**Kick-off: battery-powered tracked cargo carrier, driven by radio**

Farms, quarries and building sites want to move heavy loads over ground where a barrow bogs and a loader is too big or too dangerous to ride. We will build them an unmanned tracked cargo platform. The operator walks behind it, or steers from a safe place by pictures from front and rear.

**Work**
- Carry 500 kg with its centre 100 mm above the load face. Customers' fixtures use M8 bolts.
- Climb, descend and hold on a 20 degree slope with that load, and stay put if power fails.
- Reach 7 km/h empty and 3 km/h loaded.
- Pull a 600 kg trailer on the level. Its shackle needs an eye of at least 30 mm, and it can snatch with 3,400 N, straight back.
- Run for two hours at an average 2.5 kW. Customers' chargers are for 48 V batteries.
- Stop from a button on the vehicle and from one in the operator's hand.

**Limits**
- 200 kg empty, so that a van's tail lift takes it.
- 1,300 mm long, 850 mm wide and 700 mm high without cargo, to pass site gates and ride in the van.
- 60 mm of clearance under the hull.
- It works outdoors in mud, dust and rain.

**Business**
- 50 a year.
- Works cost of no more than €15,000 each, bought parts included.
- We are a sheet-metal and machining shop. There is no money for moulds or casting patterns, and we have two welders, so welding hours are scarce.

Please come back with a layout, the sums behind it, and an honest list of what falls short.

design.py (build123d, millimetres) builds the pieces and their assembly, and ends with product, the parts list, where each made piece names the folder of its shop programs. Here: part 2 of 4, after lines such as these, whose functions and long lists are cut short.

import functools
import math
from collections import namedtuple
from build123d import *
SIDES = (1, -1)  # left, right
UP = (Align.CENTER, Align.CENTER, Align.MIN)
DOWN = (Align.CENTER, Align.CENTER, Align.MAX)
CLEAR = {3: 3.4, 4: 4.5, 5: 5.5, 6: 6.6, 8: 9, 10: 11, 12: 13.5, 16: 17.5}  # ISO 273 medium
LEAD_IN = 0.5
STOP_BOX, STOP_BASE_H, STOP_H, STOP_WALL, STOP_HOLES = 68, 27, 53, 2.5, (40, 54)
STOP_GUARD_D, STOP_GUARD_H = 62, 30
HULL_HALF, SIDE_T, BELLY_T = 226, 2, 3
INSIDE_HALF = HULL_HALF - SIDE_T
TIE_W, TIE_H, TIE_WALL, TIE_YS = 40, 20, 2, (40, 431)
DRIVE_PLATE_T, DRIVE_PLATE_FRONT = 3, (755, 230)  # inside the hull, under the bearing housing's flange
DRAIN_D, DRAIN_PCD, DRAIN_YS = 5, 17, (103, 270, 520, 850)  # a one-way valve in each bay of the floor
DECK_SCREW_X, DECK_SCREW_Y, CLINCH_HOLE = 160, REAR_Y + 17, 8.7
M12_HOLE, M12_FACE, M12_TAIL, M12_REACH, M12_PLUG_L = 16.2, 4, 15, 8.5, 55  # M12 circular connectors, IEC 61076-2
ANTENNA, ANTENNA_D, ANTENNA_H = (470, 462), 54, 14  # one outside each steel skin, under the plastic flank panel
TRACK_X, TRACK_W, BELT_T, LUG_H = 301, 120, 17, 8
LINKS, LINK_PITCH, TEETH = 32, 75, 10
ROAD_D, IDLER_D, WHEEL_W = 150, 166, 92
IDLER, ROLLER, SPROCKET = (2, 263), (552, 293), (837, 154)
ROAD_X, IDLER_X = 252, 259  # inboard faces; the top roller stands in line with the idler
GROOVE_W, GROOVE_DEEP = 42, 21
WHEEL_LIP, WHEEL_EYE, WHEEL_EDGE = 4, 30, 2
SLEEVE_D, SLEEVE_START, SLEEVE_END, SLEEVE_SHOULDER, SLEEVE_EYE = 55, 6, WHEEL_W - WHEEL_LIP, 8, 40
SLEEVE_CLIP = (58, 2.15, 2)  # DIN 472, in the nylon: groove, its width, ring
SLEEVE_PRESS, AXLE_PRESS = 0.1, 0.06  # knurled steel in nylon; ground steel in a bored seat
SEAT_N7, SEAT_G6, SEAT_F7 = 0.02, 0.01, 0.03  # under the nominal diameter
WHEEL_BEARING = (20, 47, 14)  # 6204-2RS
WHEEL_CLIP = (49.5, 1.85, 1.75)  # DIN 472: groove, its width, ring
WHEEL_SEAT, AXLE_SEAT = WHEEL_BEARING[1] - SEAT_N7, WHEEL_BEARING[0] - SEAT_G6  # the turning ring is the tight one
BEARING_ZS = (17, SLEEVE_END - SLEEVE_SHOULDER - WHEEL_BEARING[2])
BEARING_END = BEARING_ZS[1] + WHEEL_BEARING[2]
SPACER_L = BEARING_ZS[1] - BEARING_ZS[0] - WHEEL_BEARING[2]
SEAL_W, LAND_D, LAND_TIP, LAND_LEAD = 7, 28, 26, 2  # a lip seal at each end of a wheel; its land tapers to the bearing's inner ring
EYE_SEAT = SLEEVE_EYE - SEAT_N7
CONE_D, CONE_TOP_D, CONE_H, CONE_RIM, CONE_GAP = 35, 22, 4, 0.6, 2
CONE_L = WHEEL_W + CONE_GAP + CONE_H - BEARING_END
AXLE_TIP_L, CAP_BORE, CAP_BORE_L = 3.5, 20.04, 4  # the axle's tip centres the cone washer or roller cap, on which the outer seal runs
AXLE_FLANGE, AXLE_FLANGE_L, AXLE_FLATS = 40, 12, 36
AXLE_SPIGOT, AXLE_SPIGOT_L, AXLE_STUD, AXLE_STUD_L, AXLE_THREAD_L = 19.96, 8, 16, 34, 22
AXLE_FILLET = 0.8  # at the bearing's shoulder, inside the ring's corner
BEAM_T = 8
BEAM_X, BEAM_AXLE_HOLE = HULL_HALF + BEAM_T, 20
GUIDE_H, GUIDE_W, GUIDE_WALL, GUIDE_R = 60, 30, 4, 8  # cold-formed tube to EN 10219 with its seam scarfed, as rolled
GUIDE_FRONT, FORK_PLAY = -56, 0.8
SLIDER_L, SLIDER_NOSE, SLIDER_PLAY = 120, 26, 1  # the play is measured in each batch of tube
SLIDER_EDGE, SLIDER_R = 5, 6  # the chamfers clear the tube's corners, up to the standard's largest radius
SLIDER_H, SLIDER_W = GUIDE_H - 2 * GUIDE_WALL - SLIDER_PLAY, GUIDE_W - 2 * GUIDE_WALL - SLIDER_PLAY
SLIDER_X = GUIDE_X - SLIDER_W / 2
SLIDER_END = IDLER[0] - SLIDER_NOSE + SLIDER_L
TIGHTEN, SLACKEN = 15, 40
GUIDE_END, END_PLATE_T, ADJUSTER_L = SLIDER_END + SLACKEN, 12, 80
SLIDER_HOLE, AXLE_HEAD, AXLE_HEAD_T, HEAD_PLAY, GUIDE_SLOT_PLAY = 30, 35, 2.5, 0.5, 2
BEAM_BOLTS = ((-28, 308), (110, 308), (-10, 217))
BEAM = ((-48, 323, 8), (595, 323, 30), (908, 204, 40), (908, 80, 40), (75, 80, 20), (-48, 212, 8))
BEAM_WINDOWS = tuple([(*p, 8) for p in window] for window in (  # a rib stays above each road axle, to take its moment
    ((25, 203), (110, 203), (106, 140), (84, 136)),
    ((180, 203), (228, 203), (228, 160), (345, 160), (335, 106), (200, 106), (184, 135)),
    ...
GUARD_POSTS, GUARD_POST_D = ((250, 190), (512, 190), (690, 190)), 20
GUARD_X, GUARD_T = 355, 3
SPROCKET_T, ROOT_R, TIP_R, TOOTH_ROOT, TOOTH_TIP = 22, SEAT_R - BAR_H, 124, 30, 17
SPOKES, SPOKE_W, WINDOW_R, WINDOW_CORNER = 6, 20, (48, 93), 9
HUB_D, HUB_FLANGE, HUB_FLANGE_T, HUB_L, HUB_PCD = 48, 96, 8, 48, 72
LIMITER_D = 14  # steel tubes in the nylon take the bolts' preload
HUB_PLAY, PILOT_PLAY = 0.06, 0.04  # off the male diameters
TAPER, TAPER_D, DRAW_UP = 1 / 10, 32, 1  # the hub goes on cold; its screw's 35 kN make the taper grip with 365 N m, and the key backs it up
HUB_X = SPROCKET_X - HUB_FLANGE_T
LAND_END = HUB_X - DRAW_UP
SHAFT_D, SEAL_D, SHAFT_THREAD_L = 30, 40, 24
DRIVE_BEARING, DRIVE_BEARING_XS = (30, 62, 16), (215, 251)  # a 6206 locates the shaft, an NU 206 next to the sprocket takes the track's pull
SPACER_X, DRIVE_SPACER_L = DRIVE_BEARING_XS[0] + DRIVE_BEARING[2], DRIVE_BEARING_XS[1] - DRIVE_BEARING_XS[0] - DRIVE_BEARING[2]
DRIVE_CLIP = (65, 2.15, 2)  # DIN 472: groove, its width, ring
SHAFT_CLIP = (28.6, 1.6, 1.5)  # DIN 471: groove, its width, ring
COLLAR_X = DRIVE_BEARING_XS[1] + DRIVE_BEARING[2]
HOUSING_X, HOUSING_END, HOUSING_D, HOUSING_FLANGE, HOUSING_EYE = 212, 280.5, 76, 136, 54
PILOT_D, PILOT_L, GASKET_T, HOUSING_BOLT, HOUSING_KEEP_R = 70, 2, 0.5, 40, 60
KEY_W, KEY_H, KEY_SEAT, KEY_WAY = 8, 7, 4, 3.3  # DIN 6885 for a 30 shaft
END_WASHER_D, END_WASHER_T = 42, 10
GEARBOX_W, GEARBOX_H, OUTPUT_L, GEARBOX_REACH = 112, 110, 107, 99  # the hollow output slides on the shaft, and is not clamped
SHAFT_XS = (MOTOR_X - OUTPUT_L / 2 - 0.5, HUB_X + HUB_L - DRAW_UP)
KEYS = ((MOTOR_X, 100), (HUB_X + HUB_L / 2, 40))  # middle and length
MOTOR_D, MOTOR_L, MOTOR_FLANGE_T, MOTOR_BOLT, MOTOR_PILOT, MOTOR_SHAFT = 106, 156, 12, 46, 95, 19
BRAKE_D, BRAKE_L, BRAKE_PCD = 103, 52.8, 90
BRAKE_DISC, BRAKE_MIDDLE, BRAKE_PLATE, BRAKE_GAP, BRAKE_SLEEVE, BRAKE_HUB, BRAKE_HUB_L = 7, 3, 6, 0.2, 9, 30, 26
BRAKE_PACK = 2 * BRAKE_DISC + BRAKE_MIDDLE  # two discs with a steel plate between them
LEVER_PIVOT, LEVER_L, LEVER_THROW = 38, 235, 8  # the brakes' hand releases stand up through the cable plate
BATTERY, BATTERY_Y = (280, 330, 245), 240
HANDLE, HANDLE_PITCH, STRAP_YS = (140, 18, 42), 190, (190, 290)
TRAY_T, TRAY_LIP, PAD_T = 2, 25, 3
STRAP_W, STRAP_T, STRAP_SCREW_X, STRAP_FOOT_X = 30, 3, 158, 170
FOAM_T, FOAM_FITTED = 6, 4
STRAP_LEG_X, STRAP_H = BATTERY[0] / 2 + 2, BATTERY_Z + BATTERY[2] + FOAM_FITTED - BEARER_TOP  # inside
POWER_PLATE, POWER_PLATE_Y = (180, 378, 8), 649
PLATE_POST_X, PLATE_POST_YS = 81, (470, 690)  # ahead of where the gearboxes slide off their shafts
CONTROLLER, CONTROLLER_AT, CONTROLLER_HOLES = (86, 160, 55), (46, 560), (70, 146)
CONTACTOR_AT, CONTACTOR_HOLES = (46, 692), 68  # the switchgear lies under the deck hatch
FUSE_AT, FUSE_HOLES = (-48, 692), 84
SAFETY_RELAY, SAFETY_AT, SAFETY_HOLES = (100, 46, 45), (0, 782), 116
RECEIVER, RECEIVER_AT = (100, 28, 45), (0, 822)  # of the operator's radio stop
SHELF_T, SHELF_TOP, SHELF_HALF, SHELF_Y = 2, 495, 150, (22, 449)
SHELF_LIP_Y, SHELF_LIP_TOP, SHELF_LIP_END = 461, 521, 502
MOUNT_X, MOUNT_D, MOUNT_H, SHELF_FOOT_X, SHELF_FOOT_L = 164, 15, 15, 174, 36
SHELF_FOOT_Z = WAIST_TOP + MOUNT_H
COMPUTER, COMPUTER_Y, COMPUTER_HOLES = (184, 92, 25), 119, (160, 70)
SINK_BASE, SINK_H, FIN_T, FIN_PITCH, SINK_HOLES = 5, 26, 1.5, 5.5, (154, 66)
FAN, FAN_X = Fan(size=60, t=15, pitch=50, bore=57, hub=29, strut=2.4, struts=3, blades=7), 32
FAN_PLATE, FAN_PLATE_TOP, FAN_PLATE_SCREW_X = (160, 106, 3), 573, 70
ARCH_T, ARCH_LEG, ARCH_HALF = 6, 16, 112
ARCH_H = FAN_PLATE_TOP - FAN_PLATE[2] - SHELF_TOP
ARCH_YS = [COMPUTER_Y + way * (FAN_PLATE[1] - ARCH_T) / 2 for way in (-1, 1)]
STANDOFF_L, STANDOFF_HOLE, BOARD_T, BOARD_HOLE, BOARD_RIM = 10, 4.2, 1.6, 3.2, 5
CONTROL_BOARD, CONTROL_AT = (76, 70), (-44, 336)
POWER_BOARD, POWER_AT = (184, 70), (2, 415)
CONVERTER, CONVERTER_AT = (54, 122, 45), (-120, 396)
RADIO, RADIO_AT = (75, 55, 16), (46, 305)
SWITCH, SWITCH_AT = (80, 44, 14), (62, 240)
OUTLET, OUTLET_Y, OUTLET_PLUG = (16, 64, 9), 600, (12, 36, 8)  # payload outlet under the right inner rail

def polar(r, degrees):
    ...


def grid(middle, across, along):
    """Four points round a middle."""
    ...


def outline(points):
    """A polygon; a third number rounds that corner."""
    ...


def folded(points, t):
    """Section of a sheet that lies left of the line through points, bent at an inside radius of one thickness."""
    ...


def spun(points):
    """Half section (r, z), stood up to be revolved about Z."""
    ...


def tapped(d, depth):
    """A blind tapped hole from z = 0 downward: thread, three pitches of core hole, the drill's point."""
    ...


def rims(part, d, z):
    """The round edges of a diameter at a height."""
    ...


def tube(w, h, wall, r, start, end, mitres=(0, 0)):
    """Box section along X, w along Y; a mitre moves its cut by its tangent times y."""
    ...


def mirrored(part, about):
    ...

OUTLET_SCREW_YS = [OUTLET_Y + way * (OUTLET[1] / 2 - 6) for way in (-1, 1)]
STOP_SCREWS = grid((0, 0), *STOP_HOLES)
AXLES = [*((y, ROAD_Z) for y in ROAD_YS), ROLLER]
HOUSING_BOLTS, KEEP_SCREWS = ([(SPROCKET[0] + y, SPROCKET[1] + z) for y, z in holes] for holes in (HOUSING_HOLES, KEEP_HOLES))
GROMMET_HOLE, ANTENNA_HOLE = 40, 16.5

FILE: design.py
def wheel(d, inboard_x):
    """Cast nylon wheel, grooved for the guide horns; z runs outboard from its inboard face."""
    with BuildPart() as tyre:
        Cylinder(d / 2, WHEEL_W, align=UP)
        fillet(tyre.edges().filter_by(GeomType.CIRCLE), WHEEL_EDGE)
        with Locations((0, 0, TRACK_X - inboard_x)):
            Cylinder(d / 2, GROOVE_W, mode=Mode.SUBTRACT)
            Cylinder(d / 2 - GROOVE_DEEP, GROOVE_W)
        Cylinder(SLEEVE_D / 2, SLEEVE_END, align=UP, mode=Mode.SUBTRACT)
        Cylinder(WHEEL_EYE / 2, WHEEL_W, align=UP, mode=Mode.SUBTRACT)
        with Locations((0, 0, SLEEVE_START)):  # for the ring behind the sleeve
            Cylinder(SLEEVE_CLIP[0] / 2, SLEEVE_CLIP[1], align=DOWN, mode=Mode.SUBTRACT)
        chamfer(rims(tyre, SLEEVE_D, 0), 2 * LEAD_IN)
    return tyre.part


def make_road_wheel():
    return wheel(ROAD_D, ROAD_X)


def make_idler_wheel():
    return wheel(IDLER_D, IDLER_X)


def make_top_roller():
    return wheel(ROAD_D, IDLER_X)


def make_wheel_sleeve():
    """Knurled and pressed into the nylon, and shut in between its lip and a ring, which hold the wheel when wet or warm."""
    with BuildPart() as sleeve:
        with Locations((0, 0, SLEEVE_START)):
            Cylinder((SLEEVE_D + SLEEVE_PRESS) / 2, SLEEVE_END - SLEEVE_START, align=UP)
        Cylinder(WHEEL_SEAT / 2, BEARING_END, align=UP, mode=Mode.SUBTRACT)
        Cylinder(EYE_SEAT / 2, SLEEVE_END, align=UP, mode=Mode.SUBTRACT)
        with Locations((0, 0, BEARING_ZS[0])):
            Cylinder(WHEEL_CLIP[0] / 2, WHEEL_CLIP[1], align=DOWN, mode=Mode.SUBTRACT)
        chamfer(rims(sleeve, WHEEL_SEAT, SLEEVE_START) + rims(sleeve, SLEEVE_D + SLEEVE_PRESS, SLEEVE_END), 2 * LEAD_IN)
        chamfer(rims(sleeve, EYE_SEAT, BEARING_END), LEAD_IN)
    return sleeve.part


def ring(d, bore, length):
    with BuildPart() as spacer:
        Cylinder(d / 2, length, align=UP)
        Cylinder(bore / 2, length, align=UP, mode=Mode.SUBTRACT)
        chamfer(rims(spacer, d, 0) + rims(spacer, d, length) + rims(spacer, bore, length), LEAD_IN)
    return spacer.part


def make_wheel_spacer():
    return ring(LAND_TIP, WHEEL_BEARING[0] + 0.3, SPACER_L)


def axle_cap(top, screw):
    """Sits on the axle's tip and clamps the inner rings; its neck is the outer seal's land. top is the rest of its half section."""
    with BuildPart() as cap:
        revolve(spun([(0, 0), (LAND_TIP / 2, 0), (LAND_D / 2, LAND_LEAD), *top, (0, top[-1][1])]), Axis.Z)
        Hole(CLEAR[screw] / 2)
        Cylinder(CAP_BORE / 2, CAP_BORE_L, align=UP, mode=Mode.SUBTRACT)
    return cap.part


ROLLER_CAP_L = GUARD_X - IDLER_X - BEARING_END


def make_roller_cap():
    """Between the top roller's bearing and the guard."""
    return axle_cap([(LAND_D / 2, ROLLER_CAP_L - LEAD_IN), (LAND_D / 2 - LEAD_IN, ROLLER_CAP_L)], 8)


def make_cone_washer():
    seat = CONE_L - CONE_H
    return axle_cap([(LAND_D / 2, seat), (CONE_D / 2, seat), (CONE_D / 2, seat + CONE_RIM), (CONE_TOP_D / 2, CONE_L)], 12)


AXLE_RELIEF = (13, 3.5)  # behind the M16 thread: diameter, length


def axle_lengths(inboard_x, from_x):
    """To the inner bearing's shoulder and to the axle's tip."""
    return inboard_x + BEARING_ZS[0] - from_x, inboard_x + BEARING_END + AXLE_TIP_L - from_x


def seal_land(shoulder):
    """Half section of the inner seal's land, which ends at the bearing."""
    return spun([(0, 0), (LAND_D / 2, 0), (LAND_D / 2, shoulder - LAND_LEAD), (LAND_TIP / 2, shoulder), (0, shoulder)])


def stub_axle(inboard_x, thread):
    """Its stud clamps beam and hull side, whose faces are masked from the powder."""
    shoulder, end = axle_lengths(inboard_x, BEAM_X)
    with BuildPart() as axle:
        revolve(seal_land(shoulder), Axis.Z)
        for d, length, align in ((AXLE_FLANGE, AXLE_FLANGE_L, UP), (AXLE_SEAT, end, UP), (AXLE_STUD, AXLE_STUD_L, DOWN), (AXLE_SPIGOT, AXLE_SPIGOT_L, DOWN)):
            Cylinder(d / 2, length, align=align)
        with Locations((0, 0, -AXLE_SPIGOT_L)):
            Cylinder(AXLE_STUD / 2, AXLE_RELIEF[1], align=DOWN, mode=Mode.SUBTRACT)
            Cylinder(AXLE_RELIEF[0] / 2, AXLE_RELIEF[1], align=DOWN)
        fillet(rims(axle, AXLE_SEAT, shoulder), AXLE_FILLET)
        chamfer(rims(axle, AXLE_STUD, -AXLE_STUD_L), 1.5)
        chamfer(rims(axle, AXLE_SEAT, end) + rims(axle, AXLE_SPIGOT, -AXLE_SPIGOT_L), 2 * LEAD_IN)
        with Locations(*[(side * AXLE_FLATS, 0, 0) for side in SIDES]):  # spanner flats
            Box(AXLE_FLATS, AXLE_FLANGE, AXLE_FLANGE_L, align=UP, mode=Mode.SUBTRACT)
        add(Pos(0, 0, end) * tapped(thread, AXLE_THREAD_L), mode=Mode.SUBTRACT)
    return axle.part


def make_road_axle():
    return stub_axle(ROAD_X, 12)


def make_roller_axle():
    return stub_axle(IDLER_X, 8)


def make_idler_axle():
    """Pressed through the slider from its back."""
    shoulder, end = axle_lengths(IDLER_X, SLIDER_X)
    with BuildPart() as axle:
        revolve(seal_land(shoulder), Axis.Z)
        for d, length in ((AXLE_HEAD, AXLE_HEAD_T), (SLIDER_HOLE + AXLE_PRESS, SLIDER_W - LEAD_IN), (AXLE_SEAT, end)):
            Cylinder(d / 2, length, align=UP)
        fillet(rims(axle, AXLE_SEAT, shoulder), AXLE_FILLET)
        chamfer(rims(axle, AXLE_SEAT, end), 2 * LEAD_IN)
        chamfer(rims(axle, AXLE_HEAD, 0), LEAD_IN)
        with Locations((0, 0, SLIDER_W)):  # lead-in; the seal's land passes through the slider untouched
            Cone((SLIDER_HOLE + AXLE_PRESS) / 2, LAND_D / 2, 2 * LEAD_IN)
        add(Pos(0, 0, end) * tapped(12, AXLE_THREAD_L), mode=Mode.SUBTRACT)
    return axle.part


def make_slider():
    """Carries the idler."""
    with BuildPart() as slider:
        with BuildSketch():
            with Locations((SLIDER_L / 2 - SLIDER_NOSE, 0)):
                RectangleRounded(SLIDER_L, SLIDER_H, SLIDER_R)
        extrude(amount=SLIDER_W)
        chamfer(slider.edges().group_by(Axis.Z)[0] + slider.edges().group_by(Axis.Z)[-1], SLIDER_EDGE)
        Hole(SLIDER_HOLE / 2)
        Cylinder((AXLE_HEAD + HEAD_PLAY) / 2, AXLE_HEAD_T, align=UP, mode=Mode.SUBTRACT)
    return slider.part


def make_tension_guide():
    """x runs rearward from the idler's axis; the axle passes through the slot, which is milled after welding."""
    with BuildPart() as guide:
        add(tube(GUIDE_H, GUIDE_W, GUIDE_WALL, GUIDE_R, GUIDE_FRONT - IDLER[0], GUIDE_END - IDLER[0]))
        with BuildSketch():
            SlotCenterPoint((SLACKEN - GUIDE_H, 0), (SLACKEN + 1, 0), LAND_D + GUIDE_SLOT_PLAY)
        extrude(amount=GUIDE_W, mode=Mode.SUBTRACT)
    return guide.part


def make_guide_end():
    with BuildPart() as plate:
        with BuildSketch():
            RectangleRounded(GUIDE_W, GUIDE_H, GUIDE_R)
        extrude(amount=END_PLATE_T)
        Hole(12 / 2)  # tapped M12
    return plate.part


def make_track_beam():
    """Locates every axle of one side."""
    low, high = IDLER[1] - GUIDE_H / 2, IDLER[1] + GUIDE_H / 2 + FORK_PLAY  # the tube lies on the lower edge
    throat = SLIDER_END + ADJUSTER_L + SLACKEN + 30  # room for a socket behind the tension bolt
    with BuildPart() as beam:
        with BuildSketch():
            add(outline(BEAM))
            add(outline([(GUIDE_FRONT, low), (throat, low, 15), (throat, high, 15), (GUIDE_FRONT, high)]), mode=Mode.SUBTRACT)
            for window in BEAM_WINDOWS:
                add(outline(window), mode=Mode.SUBTRACT)
        extrude(amount=BEAM_T)
        for places, d in ((AXLES, BEAM_AXLE_HOLE), ([SPROCKET], HOUSING_D + 0.3), ([*HOUSING_BOLTS, *BEAM_BOLTS], CLEAR[10]), (KEEP_SCREWS, CLEAR[6]), (GUARD_POSTS, CLEAR[8])):
            with Locations(*places):
                Hole(d / 2)
    return beam.part


# ======== Final drive

HUB_BOLTS, HUB_THREADS = ([polar(HUB_PCD / 2, first + k * 360 / SPOKES) for k in range(SPOKES)] for first in (90, 0))


def make_sprocket():
    with BuildPart() as sprocket:
        with BuildSketch() as shape:
            Circle(ROOT_R)
            with PolarLocations(0, TEETH):
                add(outline([(ROOT_R - 3, -TOOTH_ROOT / 2), (TIP_R, -TOOTH_TIP / 2), (TIP_R, TOOTH_TIP / 2), (ROOT_R - 3, TOOTH_ROOT / 2)]))
            fillet(shape.vertices(), 6)
            with BuildSketch(mode=Mode.PRIVATE) as windows:
                Circle(WINDOW_R[1])
                Circle(WINDOW_R[0], mode=Mode.SUBTRACT)
                with PolarLocations(WINDOW_R[1] / 2 + 10, SPOKES, 90):
                    Rectangle(WINDOW_R[1], SPOKE_W, mode=Mode.SUBTRACT)
                fillet(windows.vertices(), WINDOW_CORNER)
            add(windows.sketch, mode=Mode.SUBTRACT)
        extrude(amount=SPROCKET_T)
        Hole(HUB_D / 2)
        with Locations(*HUB_BOLTS):
            Hole(LIMITER_D / 2)
    return sprocket.part


def make_sprocket_bush():
    return ring(LIMITER_D - HUB_PLAY, CLEAR[8], SPROCKET_T)


def keyway(bore, width, depth, length):
    """A hub's keyway toward +Y, from z = 0."""
    with BuildPart() as way:
        Box(width, bore / 2 + depth, length, align=(Align.CENTER, Align.MIN, Align.MIN))
    return way.part


def taper(x):
    """Diameter of the hub's seat at a distance from the vehicle's middle."""
    return TAPER_D - TAPER * (x - HUB_X)


HUB_BORE = ((TAPER_D + 2, 0), (taper(HUB_X + 1), 1), (taper(HUB_X + HUB_L), HUB_L))  # diameter and z


def make_sprocket_hub():
    """A puller screws into the flange's threads."""
    with BuildPart() as hub:
        Cylinder(HUB_FLANGE / 2, HUB_FLANGE_T, align=UP)
        Cylinder((HUB_D - HUB_PLAY) / 2, HUB_L, align=UP)
        revolve(spun([(0, 0), *((d / 2, z) for d, z in HUB_BORE), (0, HUB_L)]), Axis.Z, mode=Mode.SUBTRACT)
        chamfer(rims(hub, HUB_D - HUB_PLAY, HUB_L) + rims(hub, HUB_FLANGE, 0), 2 * LEAD_IN)
        with Locations(*HUB_THREADS):  # tapped M8
            Hole(8 / 2)
        add(Rot(0, 0, -90) * keyway(SHAFT_D, KEY_W, KEY_WAY, HUB_L), mode=Mode.SUBTRACT)
    return hub.part


SLIP_D = SHAFT_D - SEAT_F7
SHAFT_SEATS = ((SLIP_D, SHAFT_XS[0], DRIVE_BEARING_XS[0]), (SHAFT_D, DRIVE_BEARING_XS[0], COLLAR_X), (SEAL_D, COLLAR_X, LAND_END))  # gearbox, bearings (k5), seal
HUB_SEAT = ((taper(LAND_END), LAND_END), (taper(SHAFT_XS[1] - 1), SHAFT_XS[1] - 1), (taper(SHAFT_XS[1]) - 2, SHAFT_XS[1]))  # diameter and z


def make_drive_shaft():
    """z is the distance from the vehicle's middle.."""
    with BuildPart() as shaft:
        for d, start, end in SHAFT_SEATS:
            with Locations((0, 0, start)):
                Cylinder(d / 2, end - start, align=UP)
        revolve(spun([(0, LAND_END), *((d / 2, z) for d, z in HUB_SEAT), (0, SHAFT_XS[1])]), Axis.Z)
        with Locations((0, 0, DRIVE_BEARING_XS[0])):
            Cylinder(SHAFT_D / 2, SHAFT_CLIP[1], align=DOWN, mode=Mode.SUBTRACT)
            Cylinder(SHAFT_CLIP[0] / 2, SHAFT_CLIP[1], align=DOWN)
        chamfer(rims(shaft, SLIP_D, SHAFT_XS[0]) + rims(shaft, SEAL_D, LAND_END), 2 * LEAD_IN)
        for middle, length in KEYS:
            with BuildSketch(Plane((0, SHAFT_D / 2 - KEY_SEAT, middle), (0, 0, 1), (0, 1, 0))):
                SlotOverall(length, KEY_W)
            extrude(amount=KEY_H, mode=Mode.SUBTRACT)
        add(Pos(0, 0, SHAFT_XS[1]) * tapped(10, SHAFT_THREAD_L), mode=Mode.SUBTRACT)
    return shaft.part


HOUSING_SEAT = DRIVE_BEARING[1] - SEAT_N7
HOUSING_FLANGE_T = INSIDE_HALF - DRIVE_PLATE_T - GASKET_T - HOUSING_X


def make_bearing_housing():
    """Goes in from inside the hull and is piloted in the beam."""
    length = HOUSING_END - HOUSING_X
    with BuildPart() as housing:
        Cylinder(HOUSING_FLANGE / 2, HOUSING_FLANGE_T, align=UP)
        Cylinder((HOUSING_D - PILOT_PLAY) / 2, length, align=UP)
        Cylinder((PILOT_D - PILOT_PLAY) / 2, PILOT_L, align=DOWN)
        Hole(HOUSING_EYE / 2)
        with Locations((0, 0, DRIVE_BEARING_XS[0] - HOUSING_X)):
            Cylinder(HOUSING_SEAT / 2, length, align=UP, mode=Mode.SUBTRACT)
        with Locations((0, 0, COLLAR_X - HOUSING_X)):
            Cylinder(DRIVE_CLIP[0] / 2, DRIVE_CLIP[1], align=UP, mode=Mode.SUBTRACT)
        chamfer(rims(housing, HOUSING_SEAT, length) + rims(housing, HOUSING_D - PILOT_PLAY, length), 2 * LEAD_IN)
        chamfer(rims(housing, PILOT_D - PILOT_PLAY, -PILOT_L), LEAD_IN)
        with GridLocations(2 * HOUSING_BOLT, 2 * HOUSING_BOLT, 2, 2):
            Hole(CLEAR[10] / 2)
        with GridLocations(0, 2 * HOUSING_KEEP_R, 1, 2):  # tapped M6
            Hole(6 / 2)
    return housing.part


def make_housing_gasket():
    with BuildPart() as gasket:
        with BuildSketch():
            Circle(HOUSING_FLANGE / 2)
            Circle(HOUSING_D / 2 + 0.5, mode=Mode.SUBTRACT)
            with GridLocations(2 * HOUSING_BOLT, 2 * HOUSING_BOLT, 2, 2):
                Circle(CLEAR[10] / 2, mode=Mode.SUBTRACT)
            with GridLocations(0, 2 * HOUSING_KEEP_R, 1, 2):
                Circle(CLEAR[6] / 2, mode=Mode.SUBTRACT)
        extrude(amount=GASKET_T)
    return gasket.part


def make_shaft_spacer():
    return ring(SEAL_D - 2, SHAFT_D + 0.3, DRIVE_SPACER_L)


def make_housing_spacer():
    """Between the outer rings: the pair is pressed into the housing through it, not through the balls."""
    return ring(DRIVE_BEARING[1] - 0.2, HOUSING_EYE + 1, DRIVE_SPACER_L)


def make_end_washer():
    return ring(END_WASHER_D, CLEAR[10], END_WASHER_T)


# ======== Battery bay and power bay


def make_battery_pad():
    with BuildPart() as pad:
        with BuildSketch():
            RectangleRounded(BATTERY[0] - 6, BATTERY[1] - 6, 8)
        extrude(amount=PAD_T)
    return pad.part


def make_strap_pad():
    """Foam, drawn free: the strap squeezes it by a third, which takes up the battery's tolerance."""
    with BuildPart() as pad:
        with BuildSketch():
            RectangleRounded(BATTERY[0] - 20, STRAP_W, 3)
        extrude(amount=FOAM_T)
    return pad.part


def make_battery_strap():
    leg, top = STRAP_LEG_X, STRAP_H
    with BuildPart() as strap:
        extrude(Plane.XZ * folded([(-STRAP_FOOT_X, 0), (-leg, 0), (-leg, top), (leg, top), (leg, 0), (STRAP_FOOT_X, 0)], STRAP_T), STRAP_W / 2, both=True)
        with Locations(*[(side * STRAP_SCREW_X, 0, 0) for side in SIDES]):
            Hole(CLEAR[6] / 2)
    return strap.part


POWER_PLATE_SCREWS = [(side * PLATE_POST_X, y) for side in SIDES for y in PLATE_POST_YS]
CONTROLLER_SCREWS = [p for side in SIDES for p in grid((side * CONTROLLER_AT[0], CONTROLLER_AT[1]), *CONTROLLER_HOLES)]

SWITCHGEAR_SCREWS = [(x, y + way * pitch / 2) for (x, y), pitch in ((CONTACTOR_AT, CONTACTOR_HOLES), (FUSE_AT, FUSE_HOLES)) for way in (-1, 1)]
SWITCHGEAR_SCREWS += [(x + side * SAFETY_HOLES / 2, y) for x, y in (SAFETY_AT, RECEIVER_AT) for side in SIDES]


def make_power_plate():
    """Spreads the controllers' heat into the fans' draught and the rear axle tube."""
    with BuildPart() as plate:
        with BuildSketch():
            with Locations((0, POWER_PLATE_Y)):
                RectangleRounded(*POWER_PLATE[:2], 6)
            with Locations(*POWER_PLATE_SCREWS):
                Circle(CLEAR[6] / 2, mode=Mode.SUBTRACT)
        extrude(amount=POWER_PLATE[2])
        with Locations(*CONTROLLER_SCREWS, *SWITCHGEAR_SCREWS):  # tapped M5
            Hole(5 / 2)
    return plate.part


# ======== Electronics shelf

board_holes = lambda size, columns: [(x * (size[0] / 2 - BOARD_RIM), y * (size[1] / 2 - BOARD_RIM)) for x in columns for y in (-1, 1)]
CONTROL_HOLES, POWER_HOLES = board_holes(CONTROL_BOARD, (-1, 1)), board_holes(POWER_BOARD, (-1, 0, 1))
STANDOFFS = [(at[0] + x, at[1] + y) for at, holes in ((CONTROL_AT, CONTROL_HOLES), (POWER_AT, POWER_HOLES)) for x, y in holes]
unit_holes = lambda size: [(way * (size[0] / 2 - 10), way * (size[1] / 2 - 10)) for way in (-1, 1)]
UNIT_SCREWS = [*grid((0, COMPUTER_Y), *COMPUTER_HOLES), *((at[0] + x, at[1] + y) for size, at in ((CONVERTER, CONVERTER_AT), (RADIO, RADIO_AT), (SWITCH, SWITCH_AT)) for x, y in unit_holes(size))]
ARCH_FEET = [(side * (ARCH_HALF - ARCH_LEG / 2), y) for y in ARCH_YS for side in SIDES]
MOUNTS = [(side * MOUNT_X, y) for y in TIE_YS for side in SIDES]
FAN_SCREWS = [p for side in SIDES for p in grid((side * FAN_X, 0), FAN.pitch, FAN.pitch)]
FAN_PLATE_SCREWS = grid((0, 0), 2 * FAN_PLATE_SCREW_X, FAN_PLATE[1] - ARCH_T)
SHELF_PORTS = ((-104, 256), (122, 350))  # cable ways
LIP_SLOT = (-49, 507.5, 72, 12)  # behind the terminal row: x, z, length, height


def make_shelf():
    """A hat section on rubber mounts, with a folded lip that stiffens it and guards the terminals."""
    under, inner = SHELF_TOP - SHELF_T, SHELF_HALF - SHELF_T
    with BuildPart() as shelf:
        hat = [(-SHELF_FOOT_X, SHELF_FOOT_Z), (-inner, SHELF_FOOT_Z), (-inner, under), (inner, under), (inner, SHELF_FOOT_Z), (SHELF_FOOT_X, SHELF_FOOT_Z)]
        extrude(Plane.XZ.offset(-SHELF_Y[0]) * folded(hat, SHELF_T), SHELF_Y[0] - SHELF_Y[1])
        lip = [(SHELF_Y[1], under), (SHELF_LIP_Y + SHELF_T, under), (SHELF_LIP_Y + SHELF_T, SHELF_LIP_TOP - SHELF_T), (SHELF_LIP_END, SHELF_LIP_TOP - SHELF_T)]
        extrude(Plane.YZ * folded(lip, SHELF_T), inner - SHELF_T, both=True)
        with BuildSketch(Plane.YZ):  # windows in the legs; four feet are left, and the rack's bolts lie between them
            with Locations((sum(SHELF_Y) / 2, SHELF_FOOT_Z)):
                RectangleRounded(SHELF_Y[1] - SHELF_Y[0] - 2 * SHELF_FOOT_L, 10 * SHELF_T, SHELF_T)
            with Locations((sum(SHELF_Y) / 2, (SHELF_FOOT_Z + SHELF_TOP) / 2)):
                with GridLocations(130, 0, 3, 1):
                    RectangleRounded(100, 60, 12)
        extrude(amount=SHELF_FOOT_X, both=True, mode=Mode.SUBTRACT)
        with BuildSketch(Plane.XZ.offset(-SHELF_LIP_Y)):
            with Locations(LIP_SLOT[:2]):
                SlotOverall(*LIP_SLOT[2:])
        extrude(amount=-SHELF_T, mode=Mode.SUBTRACT)
        for places, d in (([*MOUNTS, *UNIT_SCREWS], CLEAR[4]), (ARCH_FEET, CLEAR[3]), (STANDOFFS, STANDOFF_HOLE), (SHELF_PORTS, GROMMET_HOLE)):
            with Locations(*places):
                Hole(d / 2)
    return shelf.part


def sink_section():
    """The extruded profile, whose fins run across the vehicle; two are left out where the screws sit."""
    count = int((COMPUTER[1] - FIN_T) / FIN_PITCH) + 1
    fins = [y for k in range(count) if abs(abs(y := (k - (count - 1) / 2) * FIN_PITCH) - SINK_HOLES[1] / 2) > 1]
    with BuildSketch() as section:
        Rectangle(COMPUTER[1], SINK_BASE, align=(Align.CENTER, Align.MIN))
        with Locations(*[(y, 0) for y in fins]):
            Rectangle(FIN_T, SINK_H, align=(Align.CENTER, Align.MIN))
    return section.sketch


def make_heat_sink():
    with BuildPart() as sink:
        extrude(Plane.YZ * sink_section(), COMPUTER[0] / 2, both=True)
        with GridLocations(*SINK_HOLES, 2, 2):
            Hole(CLEAR[3] / 2)
    return sink.part


def make_fan_plate():
    with BuildPart() as plate:
        with BuildSketch():
            RectangleRounded(*FAN_PLATE[:2], 4)
            with GridLocations(2 * FAN_X, 0, 2, 1):
                Circle(FAN.bore / 2 - 0.5, mode=Mode.SUBTRACT)
            with Locations(*FAN_SCREWS):
                Circle(CLEAR[4] / 2, mode=Mode.SUBTRACT)
        extrude(amount=FAN_PLATE[2])
        with Locations(*FAN_PLATE_SCREWS):
            Hole(CLEAR[3] / 2)
    return plate.part


ARCH_THREAD_L = 7


def make_fan_arch():
    """Holds the fan plate over the heat sink."""
    top, inner = FAN_PLATE[0] / 2, ARCH_HALF - ARCH_LEG
    half = [(top + 3, ARCH_H, 8), (ARCH_HALF, 42, 15), (ARCH_HALF, 0, 0), (inner, 0, 0), (inner, 38, 10), (top - 3, ARCH_H - 13, 8)]
    with BuildPart() as arch:
        extrude(outline([*half, *[(-x, y, r) for x, y, r in half[::-1]]]), ARCH_T / 2, both=True)
        for side in SIDES:
            add(Pos(side * FAN_PLATE_SCREW_X, ARCH_H) * Rot(-90, 0, 0) * tapped(3, ARCH_THREAD_L), mode=Mode.SUBTRACT)
            add(Pos(side * (ARCH_HALF - ARCH_LEG / 2), 0) * Rot(90, 0, 0) * tapped(3, ARCH_THREAD_L), mode=Mode.SUBTRACT)
    return arch.part


def board(size, holes):
    with BuildPart() as pcb:
        with BuildSketch():
            Rectangle(*size)
            with Locations(*holes):
                Circle(BOARD_HOLE / 2, mode=Mode.SUBTRACT)
        extrude(amount=BOARD_T)
    return pcb.part


def make_control_board():
    return board(CONTROL_BOARD, CONTROL_HOLES)


def make_power_board():
    return board(POWER_BOARD, POWER_HOLES)


# ======== Standard parts

HEADS = {"ISO4762": {3: (5.5, 3), 4: (7, 4), 5: (8.5, 5), 6: (10, 6), 8: (13, 8), 10: (16, 10)}, "DIN7984": {8: (13, 5), 12: (18, 7)}}  # diameter, height
NUTS = {4: (7, 3.2), 8: (13, 6.8), 10: (16, 8.4), 12: (18, 10.8)}  # across flats, height


def hexagon(flats, height):
    with BuildPart() as prism:
        Cylinder(0.58 * flats, height, align=UP)
        chamfer(prism.edges().filter_by(GeomType.CIRCLE), min(0.07 * flats, height / 4))
        with BuildSketch():
            RegularPolygon(flats / 2, 6, major_radius=False)
        extrude(amount=height, mode=Mode.INTERSECT)
    return prism.part


def make_cap_screw(d, length, standard="ISO4762"):
    head, high = HEADS[standard][d]
    with BuildPart() as screw:
        Cylinder(head / 2, high, align=UP)
        Cylinder(d / 2, length, align=DOWN)
        chamfer(rims(screw, head, high) + rims(screw, d, -length), min(0.1 * d, 0.6))
        with BuildSketch(Plane.XY.offset(high)):
            RegularPolygon(0.43 * d, 6)
        extrude(amount=-0.55 * high, mode=Mode.SUBTRACT)
    return screw.part


def make_countersunk_screw(d, length):
    with BuildPart() as screw:
        revolve(spun([(0, 0), (1.12 * d, 0), (d / 2, -0.62 * d), (d / 2, 0.1 * d - length), (0.4 * d, -length), (0, -length)]), Axis.Z)
        with BuildSketch():
            RegularPolygon(0.38 * d, 6)
        extrude(amount=-0.44 * d, mode=Mode.SUBTRACT)
    return screw.part


def make_tapping_screw(d, length):
    with BuildPart() as screw:
        revolve(spun([(0, 0.83 * d), (0.95 * d, 0.83 * d, 0.35 * d), (0.95 * d, 0), (d / 2, 0), (d / 2, 0.8 * d - length), (0.1 * d, -length), (0, -length)]), Axis.Z)
        with Locations(Pos(0, 0, 0.83 * d), Pos(0, 0, 0.83 * d) * Rot(0, 0, 90)):
            Box(d, 0.2 * d, 0.9 * d, mode=Mode.SUBTRACT)
    return screw.part


def make_hexagon_bolt(d, length, flats, high, flange=None):
    with BuildPart() as bolt:
        add(hexagon(flats, high))
        Cylinder(d / 2, length, align=DOWN)
        chamfer(rims(bolt, d, -length), 0.6)
        if flange:
            Cylinder(flange[0] / 2, flange[1], align=UP)
    return bolt.part


def make_nut(d, insert=0, flats=None, high=None):
    flats, high = (flats, high) if flats else NUTS[d]
    with BuildPart() as nut:
        add(hexagon(flats, high))
        if insert:
            with Locations((0, 0, high)):
                Cone(0.47 * flats, 0.4 * flats, insert, align=UP)
        Hole(d / 2)
    return nut.part


def make_clinch_nut():
    with BuildPart() as nut:
        Cylinder(11 / 2, 4, align=UP)
        Cylinder(CLINCH_HOLE / 2, 0.9, align=DOWN)
        Hole(6 / 2)
    return nut.part


def make_flange_nut():
    with BuildPart() as nut:
        add(hexagon(24, 16))
        revolve(spun([(0, 0), (34.5 / 2, 0), (34.5 / 2, 2.4), (12, 4.3), (0, 4.3)]), Axis.Z)
        Hole(16 / 2)
    return nut.part


def make_washer(bore, d, t):
    with BuildPart() as washer:
        Cylinder(d / 2, t, align=UP)
        Hole(bore / 2)
    return washer.part


def make_inner_ring(bore, d, width):
    with BuildPart() as inner:
        add(make_washer(bore, bore + 0.32 * (d - bore), width))
        chamfer(rims(inner, bore, 0) + rims(inner, bore, width), 0.9)
    return inner.part


def make_outer_ring(bore, d, width):
    """With balls or rollers, cage and seals."""
    with BuildPart() as outer:
        add(make_washer(bore + 0.32 * (d - bore) + 0.3, d, width))
        chamfer(rims(outer, d, 0) + rims(outer, d, width), 0.6)
        with Locations((0, 0, 0), (0, 0, width)):
            Cylinder((d - 0.25 * (d - bore)) / 2, 0.6, mode=Mode.SUBTRACT)
    return outer.part


def make_circlip(groove, t, lug, back, gap):
    outer, eye = groove / 2, 2.5
    with BuildPart() as clip:
        with BuildSketch():
            Circle(outer + 1)
            with Locations((0, -0.2 * back)):
                Circle(outer - 0.8 * back, mode=Mode.SUBTRACT)
            with Locations((0, -outer)):
                Rectangle(gap + 4 * eye, 2 * lug)
            Circle(outer, mode=Mode.INTERSECT)
            Rectangle(gap, groove, align=(Align.CENTER, Align.MAX), mode=Mode.SUBTRACT)
            with Locations(*[(side * (gap / 2 + eye), lug - eye - outer) for side in SIDES]):
                Circle(eye / 2, mode=Mode.SUBTRACT)
        extrude(amount=t)
    return clip.part


def make_shaft_circlip():
    inner, lug, back, gap, eye = SHAFT_CLIP[0] / 2, 5, 3.5, 4.2, 2
    with BuildPart() as clip:
        with BuildSketch():
            with Locations((0, 0.2 * back)):
                Circle(inner + 0.8 * back)
            Rectangle(gap + 4 * eye, inner + lug, align=(Align.CENTER, Align.MAX))
            Circle(inner + lug, mode=Mode.INTERSECT)
            Circle(inner, mode=Mode.SUBTRACT)
            Rectangle(gap, 2 * inner, align=(Align.CENTER, Align.MAX), mode=Mode.SUBTRACT)
            with Locations(*[(side * (gap / 2 + eye), -inner - lug / 2) for side in SIDES]):
                Circle(eye / 2, mode=Mode.SUBTRACT)
        extrude(amount=SHAFT_CLIP[2])
    return clip.part


def make_shaft_seal(land, bore):
    """Air side on z = 0, with its dust lip."""
    r, h, w = land / 2, (bore - land) / 2, SEAL_W
    case = [(0.93, 0), (1, 0.1), (1, 0.9), (0.93, 1), (0.76, 1), (0.72, 0.95), (0.72, 0.28)]
    lips = [(0.3, 0.28), (0.3, 0.95), (0.23, 0.95), (0, 0.72), (0.205, 0.28), (0.21, 0.19), (0, 0.1), (0, 0.04), (0.22, 0)]
    with BuildPart() as seal:
        revolve(spun([*((r + a * h, b * w) for a, b in case), *((r + a * w, b * w) for a, b in lips)]), Axis.Z)
    return seal.part


def make_key(length):
    with BuildPart() as key:
        with BuildSketch():
            SlotOverall(length, KEY_W)
        extrude(amount=KEY_H)
        chamfer(key.edges().group_by(Axis.Z)[0] + key.edges().group_by(Axis.Z)[-1], 0.3)
    return key.part


def make_tow_eye():
    with BuildPart() as bolt:
        Cylinder(16 / 2, 27, align=DOWN)
        chamfer(rims(bolt, 16, -27), 1.2)
        Cylinder(35 / 2, 5.4, align=UP)
        with Locations((0, 0, 5.4)):
            Cone(17, 4, 6.6, align=UP)
        with Locations(Location((0, 0, 30.5), (90, 0, 0))):
            Torus(24.5, 7)
    return bolt.part


def make_grommet():
    with BuildPart() as grommet:
        with Locations((0, 0, 1.1), (0, 0, -3.1)):
            Cylinder(48 / 2, 2.2)
        fillet(grommet.edges().filter_by(GeomType.CIRCLE), 0.9)
        Cylinder(GROMMET_HOLE / 2, 2, align=DOWN)
        Hole(32 / 2)
        fillet(rims(grommet, 32, 2.2) + rims(grommet, 32, -4.2), 0.4)
    return grommet.part


def make_slot_grommet():
    with BuildPart() as grommet:
        for z, thick, grow in ((-1.5, 1.5, 4), (0, SHELF_T, 0), (SHELF_T, 1.5, 4)):
            with BuildSketch(Plane.XY.offset(z)):
                SlotOverall(LIP_SLOT[2] + grow, LIP_SLOT[3] + grow)
                SlotOverall(LIP_SLOT[2] - 4, LIP_SLOT[3] - 4, mode=Mode.SUBTRACT)
            extrude(amount=thick)
    return grommet.part


def make_gland(d=16, flats=19, high=25, bore=8):
    with BuildPart() as gland:
        add(hexagon(flats, 3.5))
        revolve(spun([(0, -8), (d / 2, -8), (d / 2, 1), (0.4 * flats, 1), (0.4 * flats, 5.5), (0.56 * flats, 5.5), (0.56 * flats, high - 5.5), (0.4 * flats, high), (0, high)]), Axis.Z)
        Hole(bore / 2)
    return gland.part


def make_lead_socket():
    """M12 panel socket, its flange on z = 0; the coding is drawn as one keyway."""
    with BuildPart() as socket:
        Cylinder(20 / 2, M12_FACE, align=UP)
        Cylinder(16 / 2, M12_TAIL, align=DOWN)
        with Locations((0, 0, M12_FACE)):
            Cylinder(12 / 2, M12_REACH + 0.5, align=DOWN, mode=Mode.SUBTRACT)
            Cylinder(8.4 / 2, M12_REACH + 0.5, align=DOWN)
        with Locations((0, 8.4 / 2, M12_FACE)):
            Box(1.2, 2, M12_REACH, align=DOWN, mode=Mode.SUBTRACT)
    return socket.part


def make_lead_plug():
    """M12 cable plug; its threaded ring starts on z = 0 and is drawn in one with the body."""
    with BuildPart() as plug:
        revolve(spun([(0, 0), (12 / 2, 0), (12 / 2, M12_REACH), (20 / 2, M12_REACH), (20 / 2, 14), (19 / 2, 14), (19 / 2, 44), (13 / 2, M12_PLUG_L), (0, M12_PLUG_L)]), Axis.Z)
        Cylinder(8.7 / 2, M12_REACH + 0.5, align=UP, mode=Mode.SUBTRACT)
        with Locations((0, 8.7 / 2, 1)):
            Box(0.9, 2, M12_REACH, align=UP)
    return plug.part


def make_drain_valve():
    """Its skirt lies under the floor, on z = 0: water inside lifts it off, water outside presses it shut."""
    r, skirt = DRAIN_D / 2, DRAIN_PCD / 2 + DRAIN_D
    with BuildPart() as valve:
        revolve(spun([(0, -2.5), (r + 1, -2.5), (skirt, -0.8), (skirt, 0), (r, 0), (r, BELLY_T), (r + 0.6, BELLY_T), (r - 1, BELLY_T + 4), (0, BELLY_T + 4)]), Axis.Z)
    return valve.part


def make_mount_foot():
    with BuildPart() as plate:
        Cylinder(MOUNT_D / 2 - 0.3, 1.5, align=UP)
        Cylinder(4 / 2, 10, align=DOWN)
        chamfer(rims(plate, 4, -10), 0.48)
    return plate.part


def make_mount_rubber():
    with BuildPart() as rubber:
        with Locations((0, 0, MOUNT_H / 2)):
            Cylinder(MOUNT_D / 2, MOUNT_H - 3)
    return rubber.part


def make_mount_top():
    return mirrored(make_mount_foot(), Plane.XY.offset(MOUNT_H / 2))


# ======== Bought units

GEARBOX_THREAD_L, MOTOR_THREAD_L, BRAKE_THREAD_L = 21, 14, 15
MOTOR_FINS, MOTOR_GROOVE = 28, (7, 6)  # depth and width between two fins
GEARBOX_FACE_HOLES = [(x, y, side) for side in SIDES for x, y in grid((0, 0), 2 * HOUSING_BOLT, 2 * HOUSING_BOLT)]
MOTOR_BOLTS = grid((0, 0), 2 * MOTOR_BOLT, 2 * MOTOR_BOLT)
BRAKE_BOLTS, LEVER_PIN = [polar(BRAKE_PCD / 2, a) for a in (90, 210, 330)], 8
PINION_R, CROWN_R, CROWN_T, CARRIER_R, CARRIER_L, CARRIER_Z = 16, 44, 12, 34, 16, 28  # gears, drawn without teeth
MOTOR_FACE = Plane((-GEARBOX_REACH, 0, 0), (0, 0, 1), (-1, 0, 0))  # in the gearbox's coordinates


def make_gearbox_case():
    """Planetary stage and spiral bevel pair; the hollow output lies on z, the motor toward -x."""
    with BuildPart() as case:
        Box(GEARBOX_H, GEARBOX_H, GEARBOX_W)
        chamfer(case.edges().filter_by(Axis.Z), 6)
        with BuildSketch(MOTOR_FACE):
            RectangleRounded(GEARBOX_H, GEARBOX_H, 8)
        extrude(amount=-MOTOR_THREAD_L)
        with Locations(MOTOR_FACE):
            Cylinder(50, GEARBOX_REACH - GEARBOX_H / 2, align=DOWN)
            Cylinder(MOTOR_PILOT / 2, 4, align=DOWN, mode=Mode.SUBTRACT)
            Cylinder(PINION_R + 0.1, GEARBOX_REACH, align=DOWN, mode=Mode.SUBTRACT)
            with Locations((0, 0, -CARRIER_Z)):
                Cylinder(CARRIER_R + 0.1, CARRIER_L + 0.1, mode=Mode.SUBTRACT)
            with Locations(*MOTOR_BOLTS):
                Cylinder(8 / 2, MOTOR_THREAD_L, align=DOWN, mode=Mode.SUBTRACT)
        Hole(SEAL_D / 2 + 0.1)
        with Locations((0, 0, PINION_R)):
            Cylinder(CROWN_R + 0.1, CROWN_T + 0.2, align=UP, mode=Mode.SUBTRACT)
        with Locations(*[(0, 0, side * GEARBOX_W / 2) for side in SIDES]):
            Cylinder(PILOT_D / 2, 2 * PILOT_L + 1, mode=Mode.SUBTRACT)
        with Locations(*[(x, y, side * GEARBOX_W / 2) for x, y, side in GEARBOX_FACE_HOLES]):
            Cylinder(10 / 2, 2 * GEARBOX_THREAD_L, mode=Mode.SUBTRACT)
    return case.part


def make_gearbox_output():
    with BuildPart() as quill:
        Cylinder(SEAL_D / 2, OUTPUT_L)
        with Locations((0, 0, PINION_R + 0.1)):
            Cylinder(CROWN_R, CROWN_T, align=UP)
        Hole(SHAFT_D / 2)
        add(Pos(0, 0, -OUTPUT_L / 2) * keyway(SHAFT_D, KEY_W, KEY_WAY, OUTPUT_L), mode=Mode.SUBTRACT)
    return quill.part


def make_gearbox_input():
    """z runs from the motor's face toward the motor."""
    with BuildPart() as hub:
        with Locations((0, 0, -5)):
            Cylinder(PINION_R, GEARBOX_REACH - SEAL_D / 2 - 6, align=DOWN)
        with Locations((0, 0, -CARRIER_Z)):
            Cylinder(CARRIER_R, CARRIER_L)
        Cylinder(MOTOR_SHAFT / 2, 42, align=DOWN, mode=Mode.SUBTRACT)
        add(Pos(0, 0, -42) * keyway(MOTOR_SHAFT, 6, 2.8, 42), mode=Mode.SUBTRACT)
    return hub.part


MOTOR_SOCKETS = ((45, 26), (118, 14))  # along the case, diameter: phases; Hall sensors and encoder


def make_motor_stator():
    """Flange on z = 0, tail toward +z, sockets toward +y."""
    with BuildPart() as case:
        with BuildSketch():
            RectangleRounded(GEARBOX_H, GEARBOX_H, 8)
        extrude(amount=MOTOR_FLANGE_T)
        Cylinder(MOTOR_D / 2, MOTOR_L, align=UP)
        with BuildSketch(Plane.XY.offset(MOTOR_FLANGE_T)):
            with PolarLocations(MOTOR_D / 2, MOTOR_FINS):
                Rectangle(2 * MOTOR_GROOVE[0], MOTOR_GROOVE[1])
        extrude(amount=MOTOR_L - MOTOR_FLANGE_T - BRAKE_THREAD_L - 3, mode=Mode.SUBTRACT)
        Cylinder(MOTOR_PILOT / 2 - 0.02, 3, align=DOWN)
        for z, d in MOTOR_SOCKETS:
            with Locations(Location((0, MOTOR_D / 2 - 12, z), (-90, 0, 0))):
                Box(d + 8, d + 8, 18, align=UP)
                Cylinder(d / 2, 34, align=UP)
        Hole(MOTOR_SHAFT / 2 + 0.05)
        with Locations((0, 0, 22)):
            Cylinder(29, 90, align=UP, mode=Mode.SUBTRACT)
        with Locations(*MOTOR_BOLTS):
            Hole(CLEAR[8] / 2)
        with Locations(*[(*p, MOTOR_L) for p in BRAKE_BOLTS]):  # in the steel end shield, on which the brake's disc rubs
            Cylinder(5 / 2, BRAKE_THREAD_L, align=DOWN, mode=Mode.SUBTRACT)
    return case.part


def make_motor_rotor():
    """Magnet drum on a shaft that is keyed at both ends."""
    with BuildPart() as rotor:
        with Locations((0, 0, -40)):
            Cylinder(MOTOR_SHAFT / 2, 40 + MOTOR_L + BRAKE_HUB_L + 2, align=UP)
        with Locations((0, 0, 22.1)):
            Cylinder(28.5, 89.8, align=UP)
        for middle, length in ((-22, 28), (MOTOR_L + BRAKE_HUB_L / 2 + 1, BRAKE_HUB_L - 2)):
            with BuildSketch(Plane((0, 0, middle), (0, 0, 1), (0, 1, 0))):
                SlotOverall(length, 6)
            extrude(amount=MOTOR_SHAFT / 2 + 2.5)
    return rotor.part


def make_brake_body():
    low = BRAKE_PACK + BRAKE_PLATE + BRAKE_GAP
    with BuildPart() as body:
        with Locations((0, 0, low)):
            Cylinder(BRAKE_D / 2, BRAKE_L - low, align=UP)
        chamfer(rims(body, BRAKE_D, BRAKE_L), 1.3)
        with Locations(*BRAKE_BOLTS):
            Cylinder(BRAKE_SLEEVE / 2, low + 1, align=UP)
            Hole(5.3 / 2)
        Hole(BRAKE_HUB / 2 + 0.5)
        with Locations(Location((0, 0, LEVER_PIVOT), (0, 90, 0))):  # the hand release's pivots
            with Locations(*[(0, 0, side * BRAKE_D / 2) for side in SIDES]):
                Cylinder(LEVER_PIN / 2 + 0.05, 12, mode=Mode.SUBTRACT)
    return body.part


def make_brake_seal():
    """Rubber band over discs and air gap."""
    return make_washer(BRAKE_D, MOTOR_D, BRAKE_PACK + BRAKE_PLATE + 4)


def make_brake_lever():
    """Stirrup, rod and grip, about the pivot; the rod runs along y."""
    inner, t, crown = BRAKE_D / 2 + 1, 4, BRAKE_D / 2 + 9
    with BuildPart() as lever:
        with BuildSketch():
            add(outline([(-inner - t, -8), (inner + t, -8), (inner + t, crown + t, 50), (-inner - t, crown + t, 50)]))
            add(outline([(-inner, -9), (inner, -9), (inner, crown, 50 - t), (-inner, crown, 50 - t)]), mode=Mode.SUBTRACT)
        extrude(amount=6, both=True)
        for side in SIDES:
            with Locations(Location((side * (inner + 1), 0, 0), (0, -side * 90, 0))):
                Cylinder(LEVER_PIN / 2, 7, align=UP)
        with Locations(Location((0, LEVER_L, 0), (90, 0, 0))):
            Cylinder(10 / 2, LEVER_L - crown - 1, align=UP)
            Cylinder(16 / 2, 45, align=UP)
        fillet(lever.edges().group_by(Axis.Y)[-1], 5)
    return lever.part


def make_brake_plate(z, t):
    """The armature, and the plate between the discs; both slide on the body's sleeves."""
    with BuildPart() as plate:
        with Locations((0, 0, z)):
            Cylinder(BRAKE_D / 2 - 0.5, t, align=UP)
        Hole(BRAKE_HUB / 2 + 0.5)
        with Locations(*BRAKE_BOLTS):
            Hole(BRAKE_SLEEVE / 2 + 0.2)
    return plate.part


def make_brake_rotor():
    """Both discs float on the hub's splines, but are drawn in one with it."""
    with BuildPart() as rotor:
        Cylinder(BRAKE_HUB / 2, BRAKE_HUB_L, align=UP)
        with Locations((0, 0, 0), (0, 0, BRAKE_DISC + BRAKE_MIDDLE)):
            Cylinder((BRAKE_PCD - BRAKE_SLEEVE) / 2 - 1, BRAKE_DISC, align=UP)
        Hole(MOTOR_SHAFT / 2)
        add(keyway(MOTOR_SHAFT, 6, 2.8, BRAKE_HUB_L), mode=Mode.SUBTRACT)
    return rotor.part


BATTERY_STEP, BATTERY_STUDS, BATTERY_SOCKET_X = (44, 50), (-70, 70), 40  # the terminals' recess; minus and plus; data and charge


def make_battery():
    floor = BATTERY[2] - BATTERY_STEP[1]
    with BuildPart() as pack:
        Box(*BATTERY, align=UP)
        fillet(pack.edges().filter_by(Axis.Z), 6)
        with Locations((0, BATTERY[1] / 2, floor)):
            Box(220, 2 * BATTERY_STEP[0], BATTERY_STEP[1], align=UP, mode=Mode.SUBTRACT)
        with Locations(*[(x, BATTERY[1] / 2 - 20, floor) for x in BATTERY_STUDS]):
            Cylinder(11, 12, align=UP)
            Cylinder(4, 26, align=UP)
        with Locations(*[(side * BATTERY_SOCKET_X, BATTERY[1] / 2 - BATTERY_STEP[0], floor + 18) for side in SIDES]):
            Box(22, 24, 14)
        with BuildSketch(Plane.XZ.offset(-HANDLE[1] / 2), mode=Mode.PRIVATE) as grip:
            RectangleRounded(HANDLE[0], 2 * HANDLE[2], 20)
            RectangleRounded(HANDLE[0] - 20, 2 * HANDLE[2] - 20, 10, mode=Mode.SUBTRACT)
        with Locations(*[(0, way * HANDLE_PITCH / 2, BATTERY[2]) for way in (-1, 1)]):
            add(extrude(grip.sketch, HANDLE[1], mode=Mode.PRIVATE))
    return pack.part


def make_motor_controller():
    """Power studs on top, signal socket between them."""
    w, length, high = CONTROLLER
    with BuildPart() as unit:
        Box(w, length, 6, align=UP)
        Box(w, length - 30, high - 12, align=UP)
        chamfer(unit.edges().group_by(Axis.Z)[-1], 3)
        with Locations(*[(x, -48, 0) for x in (-22, 22)], *[(x, 48, 0) for x in (-24, 0, 24)]):
            Cylinder(7, high, align=UP)
        Box(44, 18, high - 2, align=UP)
        with GridLocations(*CONTROLLER_HOLES, 2, 2):
            Hole(CLEAR[5] / 2)
    return unit.part


def make_contactor():
    with BuildPart() as unit:
        with BuildSketch():
            SlotCenterToCenter(CONTACTOR_HOLES, 16, rotation=90)
        extrude(amount=6)
        Cylinder(27, 58, align=UP)
        with Locations((-13, 0, 58), (13, 0, 58)):
            Cylinder(6, 14, align=UP)
        with GridLocations(0, CONTACTOR_HOLES, 1, 2):
            Hole(CLEAR[5] / 2)
    return unit.part


def make_fuse_block():
    with BuildPart() as unit:
        Box(50, FUSE_HOLES + 12, 6, align=UP)
        Box(50, FUSE_HOLES - 14, 30, align=UP)
        with Locations(*[(x, y, 30) for x in (-12, 14) for y in (-24, 24)]):
            Cylinder(6, 12, align=UP)
        with Locations((1, 24, 30)):  # both fuses hang on one input
            Box(26, 10, 3, align=UP)
        with GridLocations(0, FUSE_HOLES, 1, 2):
            Hole(CLEAR[5] / 2)
    return unit.part


def make_safety_unit(length, w, high):
    """Safety relay and radio stop receiver, each with its sealed socket on top."""
    with BuildPart() as unit:
        Box(SAFETY_HOLES + 14, w, 6, align=UP)
        Box(length, w, high - 10, align=UP)
        chamfer(unit.edges().group_by(Axis.Z)[-1], 2)
        Box(length - 12, 18, high, align=UP)
        with GridLocations(SAFETY_HOLES, 0, 2, 1):
            Hole(CLEAR[5] / 2)
    return unit.part


def stop_shell(low, high, floor):
    """One half of the stop button's box, which stands on z = 0 with its cable entry toward -y."""
    with BuildPart() as shell:
        with BuildSketch(Plane.XY.offset(low)):
            RectangleRounded(STOP_BOX, STOP_BOX, 5)
        extrude(amount=high - low)
        with BuildSketch(Plane.XY.offset(floor)):
            RectangleRounded(STOP_BOX - 2 * STOP_WALL, STOP_BOX - 2 * STOP_WALL, 3.75)
        extrude(amount=high - low - STOP_WALL, mode=Mode.SUBTRACT)
    return shell.part


STOP_ENTRY = Plane((0, -STOP_BOX / 2, STOP_BASE_H / 2), (1, 0, 0), (0, -1, 0))


def make_stop_base():
    with BuildPart() as base:
        add(stop_shell(0, STOP_BASE_H, STOP_WALL))
        with Locations(*STOP_SCREWS):
            Hole(CLEAR[4] / 2)
        with Locations(STOP_ENTRY):  # tapped M16 x 1.5
            Box(24, STOP_BASE_H - 2, 8, align=DOWN)
            Hole(16 / 2, 8)
    return base.part


def make_stop_lid():
    with BuildPart() as lid:
        add(stop_shell(STOP_BASE_H, STOP_H, STOP_BASE_H))
        fillet(lid.edges().group_by(Axis.Z)[-1], 2)
        with Locations((0, 0, STOP_H)):  # the guard ring ends under the pressed head
            Cylinder(STOP_GUARD_D / 2, STOP_GUARD_H, align=UP)
            Cylinder(STOP_GUARD_D / 2 - STOP_WALL, STOP_GUARD_H, align=UP, mode=Mode.SUBTRACT)
        Hole(22.2 / 2)
        with Locations(*[(*p, STOP_H) for p in grid((0, 0), STOP_BOX - 13, STOP_BOX - 13)]):  # its sunk screws
            Hole(3, 1.5)
    return lid.part


def make_stop_collar():
    with BuildPart() as collar:
        with Locations((0, 0, STOP_H)):
            Cylinder(29.5 / 2, 11, align=UP)
            Cylinder(22 / 2, 10, align=DOWN)
        fillet(rims(collar, 29.5, STOP_H + 11), 1.2)
        with Locations((0, 0, STOP_H - STOP_WALL)):  # fixing ring and contact blocks
            Cylinder(29 / 2, 6.5, align=DOWN)
            Box(20, 26, 30, align=DOWN)
        with Locations((0, 0, STOP_H + 11)):
            Cylinder(9.15, 12, mode=Mode.SUBTRACT)
    return collar.part


def make_stop_head():
    with BuildPart() as head:
        revolve(spun([(r, STOP_H + z, *corner) for r, z, *corner in ((0, 39), (20, 39, 9.5), (20, 20, 1.5), (9, 20), (9, 10.2), (0, 10.2))]), Axis.Z)
    return head.part


def make_isolator_body():
    """Its neck passes through the wall from inside, whose inner face is z = 0."""
    with BuildPart() as body:
        Box(58, 50, 36, align=DOWN)
        fillet(body.edges().filter_by(Axis.Z), 8)
        Cylinder(24 / 2, 14, align=UP)
        with Locations((-15, 0, -36), (15, 0, -36)):
            Cylinder(6, 18, align=DOWN)
        Cylinder(5.1, 14, align=UP, mode=Mode.SUBTRACT)
        Cylinder(9.1, 6.1, align=DOWN, mode=Mode.SUBTRACT)
    return body.part


def make_isolator_key():
    with BuildPart() as key:
        Cylinder(5, 20, align=UP)
        Cylinder(9, 6, align=DOWN)
        with BuildSketch(Plane.XY.offset(15)):
            SlotOverall(22, 10)
        extrude(amount=20)
    return key.part


def make_panel_unit(d, high, neck, length):
    """Charge socket, rear camera and antenna: a body on z = 0 with a threaded neck below it."""
    with BuildPart() as unit:
        Cylinder(d / 2, high, align=UP)
        fillet(rims(unit, d, high), 3)
        Cylinder(neck / 2, length, align=DOWN)
    return unit.part


def make_charge_socket():
    with BuildPart() as socket:
        add(make_panel_unit(34, 16, 24, 26))
        with Locations((0, 0, 16)):
            Hole(10, 12)
        with Locations((0, 10, 4)):  # key
            Box(3, 3, 12, align=UP)
    return socket.part


def make_rear_camera():
    with BuildPart() as camera:
        add(make_panel_unit(30, 18, 20, 22))
        with Locations((0, 0, 18)):
            Hole(8, 1.5)
    return camera.part


def make_antenna():
    return make_panel_unit(ANTENNA_D, ANTENNA_H, 16, 14)


UNIT_THREAD_L = 8


def cased(size, holes):
    with BuildPart() as unit:
        Box(*size, align=UP)
        fillet(unit.edges().filter_by(Axis.Z), 2)
        with Locations(*holes):
            Cylinder(4 / 2, UNIT_THREAD_L, align=UP, mode=Mode.SUBTRACT)
    return unit.part


COMPUTER_PORTS, RADIO_PORTS = (-70, -45, -20, 5, 30, 60), (-12, 3, 17)


def make_computer():
    with BuildPart() as unit:
        add(cased(COMPUTER, grid((0, 0), *COMPUTER_HOLES)))
        with Locations(*[(x, COMPUTER[1] / 2, 12) for x in COMPUTER_PORTS]):
            Box(16, 8, 12)
        with Locations(*[(*p, COMPUTER[2]) for p in grid((0, 0), *SINK_HOLES)]):
            Cylinder(3 / 2, UNIT_THREAD_L, align=DOWN, mode=Mode.SUBTRACT)
    return unit.part


def make_converter_case():
    w, length, high = CONVERTER
    with BuildPart() as unit:
        add(cased(CONVERTER, unit_holes(CONVERTER)))
        for x, y, z, size in ((w / 2, 0, high - 20, (28, length)), (w / 2 - 20, 24, high - 7, (12, 58)), (0, -length / 2, high - 20, (w, 96))):
            with Locations((x, y, z)):
                Box(*size, high, align=UP, mode=Mode.SUBTRACT)
    return unit.part


def make_converter_terminals():
    w, length, high = CONVERTER
    with BuildPart() as strip:
        with Locations((w / 2 - 20, 24, high - 7)):
            Box(12, 58, 9, align=UP)
            with Locations((0, 0, 9)):
                with GridLocations(0, 9, 1, 6):
                    Hole(2.2, 2)
    return strip.part


def make_converter_filter():
    w, length, high = CONVERTER
    with BuildPart() as block:
        with Locations((-7, 24 - length / 2, high - 20)):
            Box(w - 16, 47, 17, align=UP)
        chamfer(block.edges().group_by(Axis.Z)[-1], 3)
    return block.part


def make_radio():
    with BuildPart() as unit:
        add(cased((*RADIO[:2], RADIO[2] - 3), unit_holes(RADIO)))
        with Locations((-14, 0, 0), (20, 0, 0)):  # screening cans
            with Locations((0, 0, RADIO[2] - 3)):
                Box(28, 40, 3, align=UP)
        with Locations(*[(RADIO[0] / 2, y, 7) for y in RADIO_PORTS]):
            Box(8, 11, 9)
    return unit.part


def make_network_switch():
    with BuildPart() as unit:
        add(cased(SWITCH, unit_holes(SWITCH)))
        with Locations((-SWITCH[0] / 2, 0, 7), (SWITCH[0] / 2, 0, 7)):
            with GridLocations(0, 14, 1, 3):
                Box(6, 11, 9)
    return unit.part


def make_payload_outlet():
    with BuildPart() as unit:
        Box(*OUTLET, align=UP)
        with Locations(*[(0, y - OUTLET_Y, 0) for y in OUTLET_SCREW_YS]):
            Hole(CLEAR[4] / 2)
        add(outlet_tongue(), mode=Mode.SUBTRACT)
    return unit.part


def outlet_tongue():
    """Keyed by one cut corner."""
    with BuildPart() as tongue:
        Box(OUTLET_PLUG[0] - 3, OUTLET_PLUG[1] - 3, OUTLET[2] - 3, align=UP)
        chamfer(tongue.edges().filter_by(Axis.Z)[0], 3)
    return tongue.part


def make_outlet_plug():
    with BuildPart() as plug:
        Box(*OUTLET_PLUG, align=DOWN)
        add(outlet_tongue())
    return plug.part
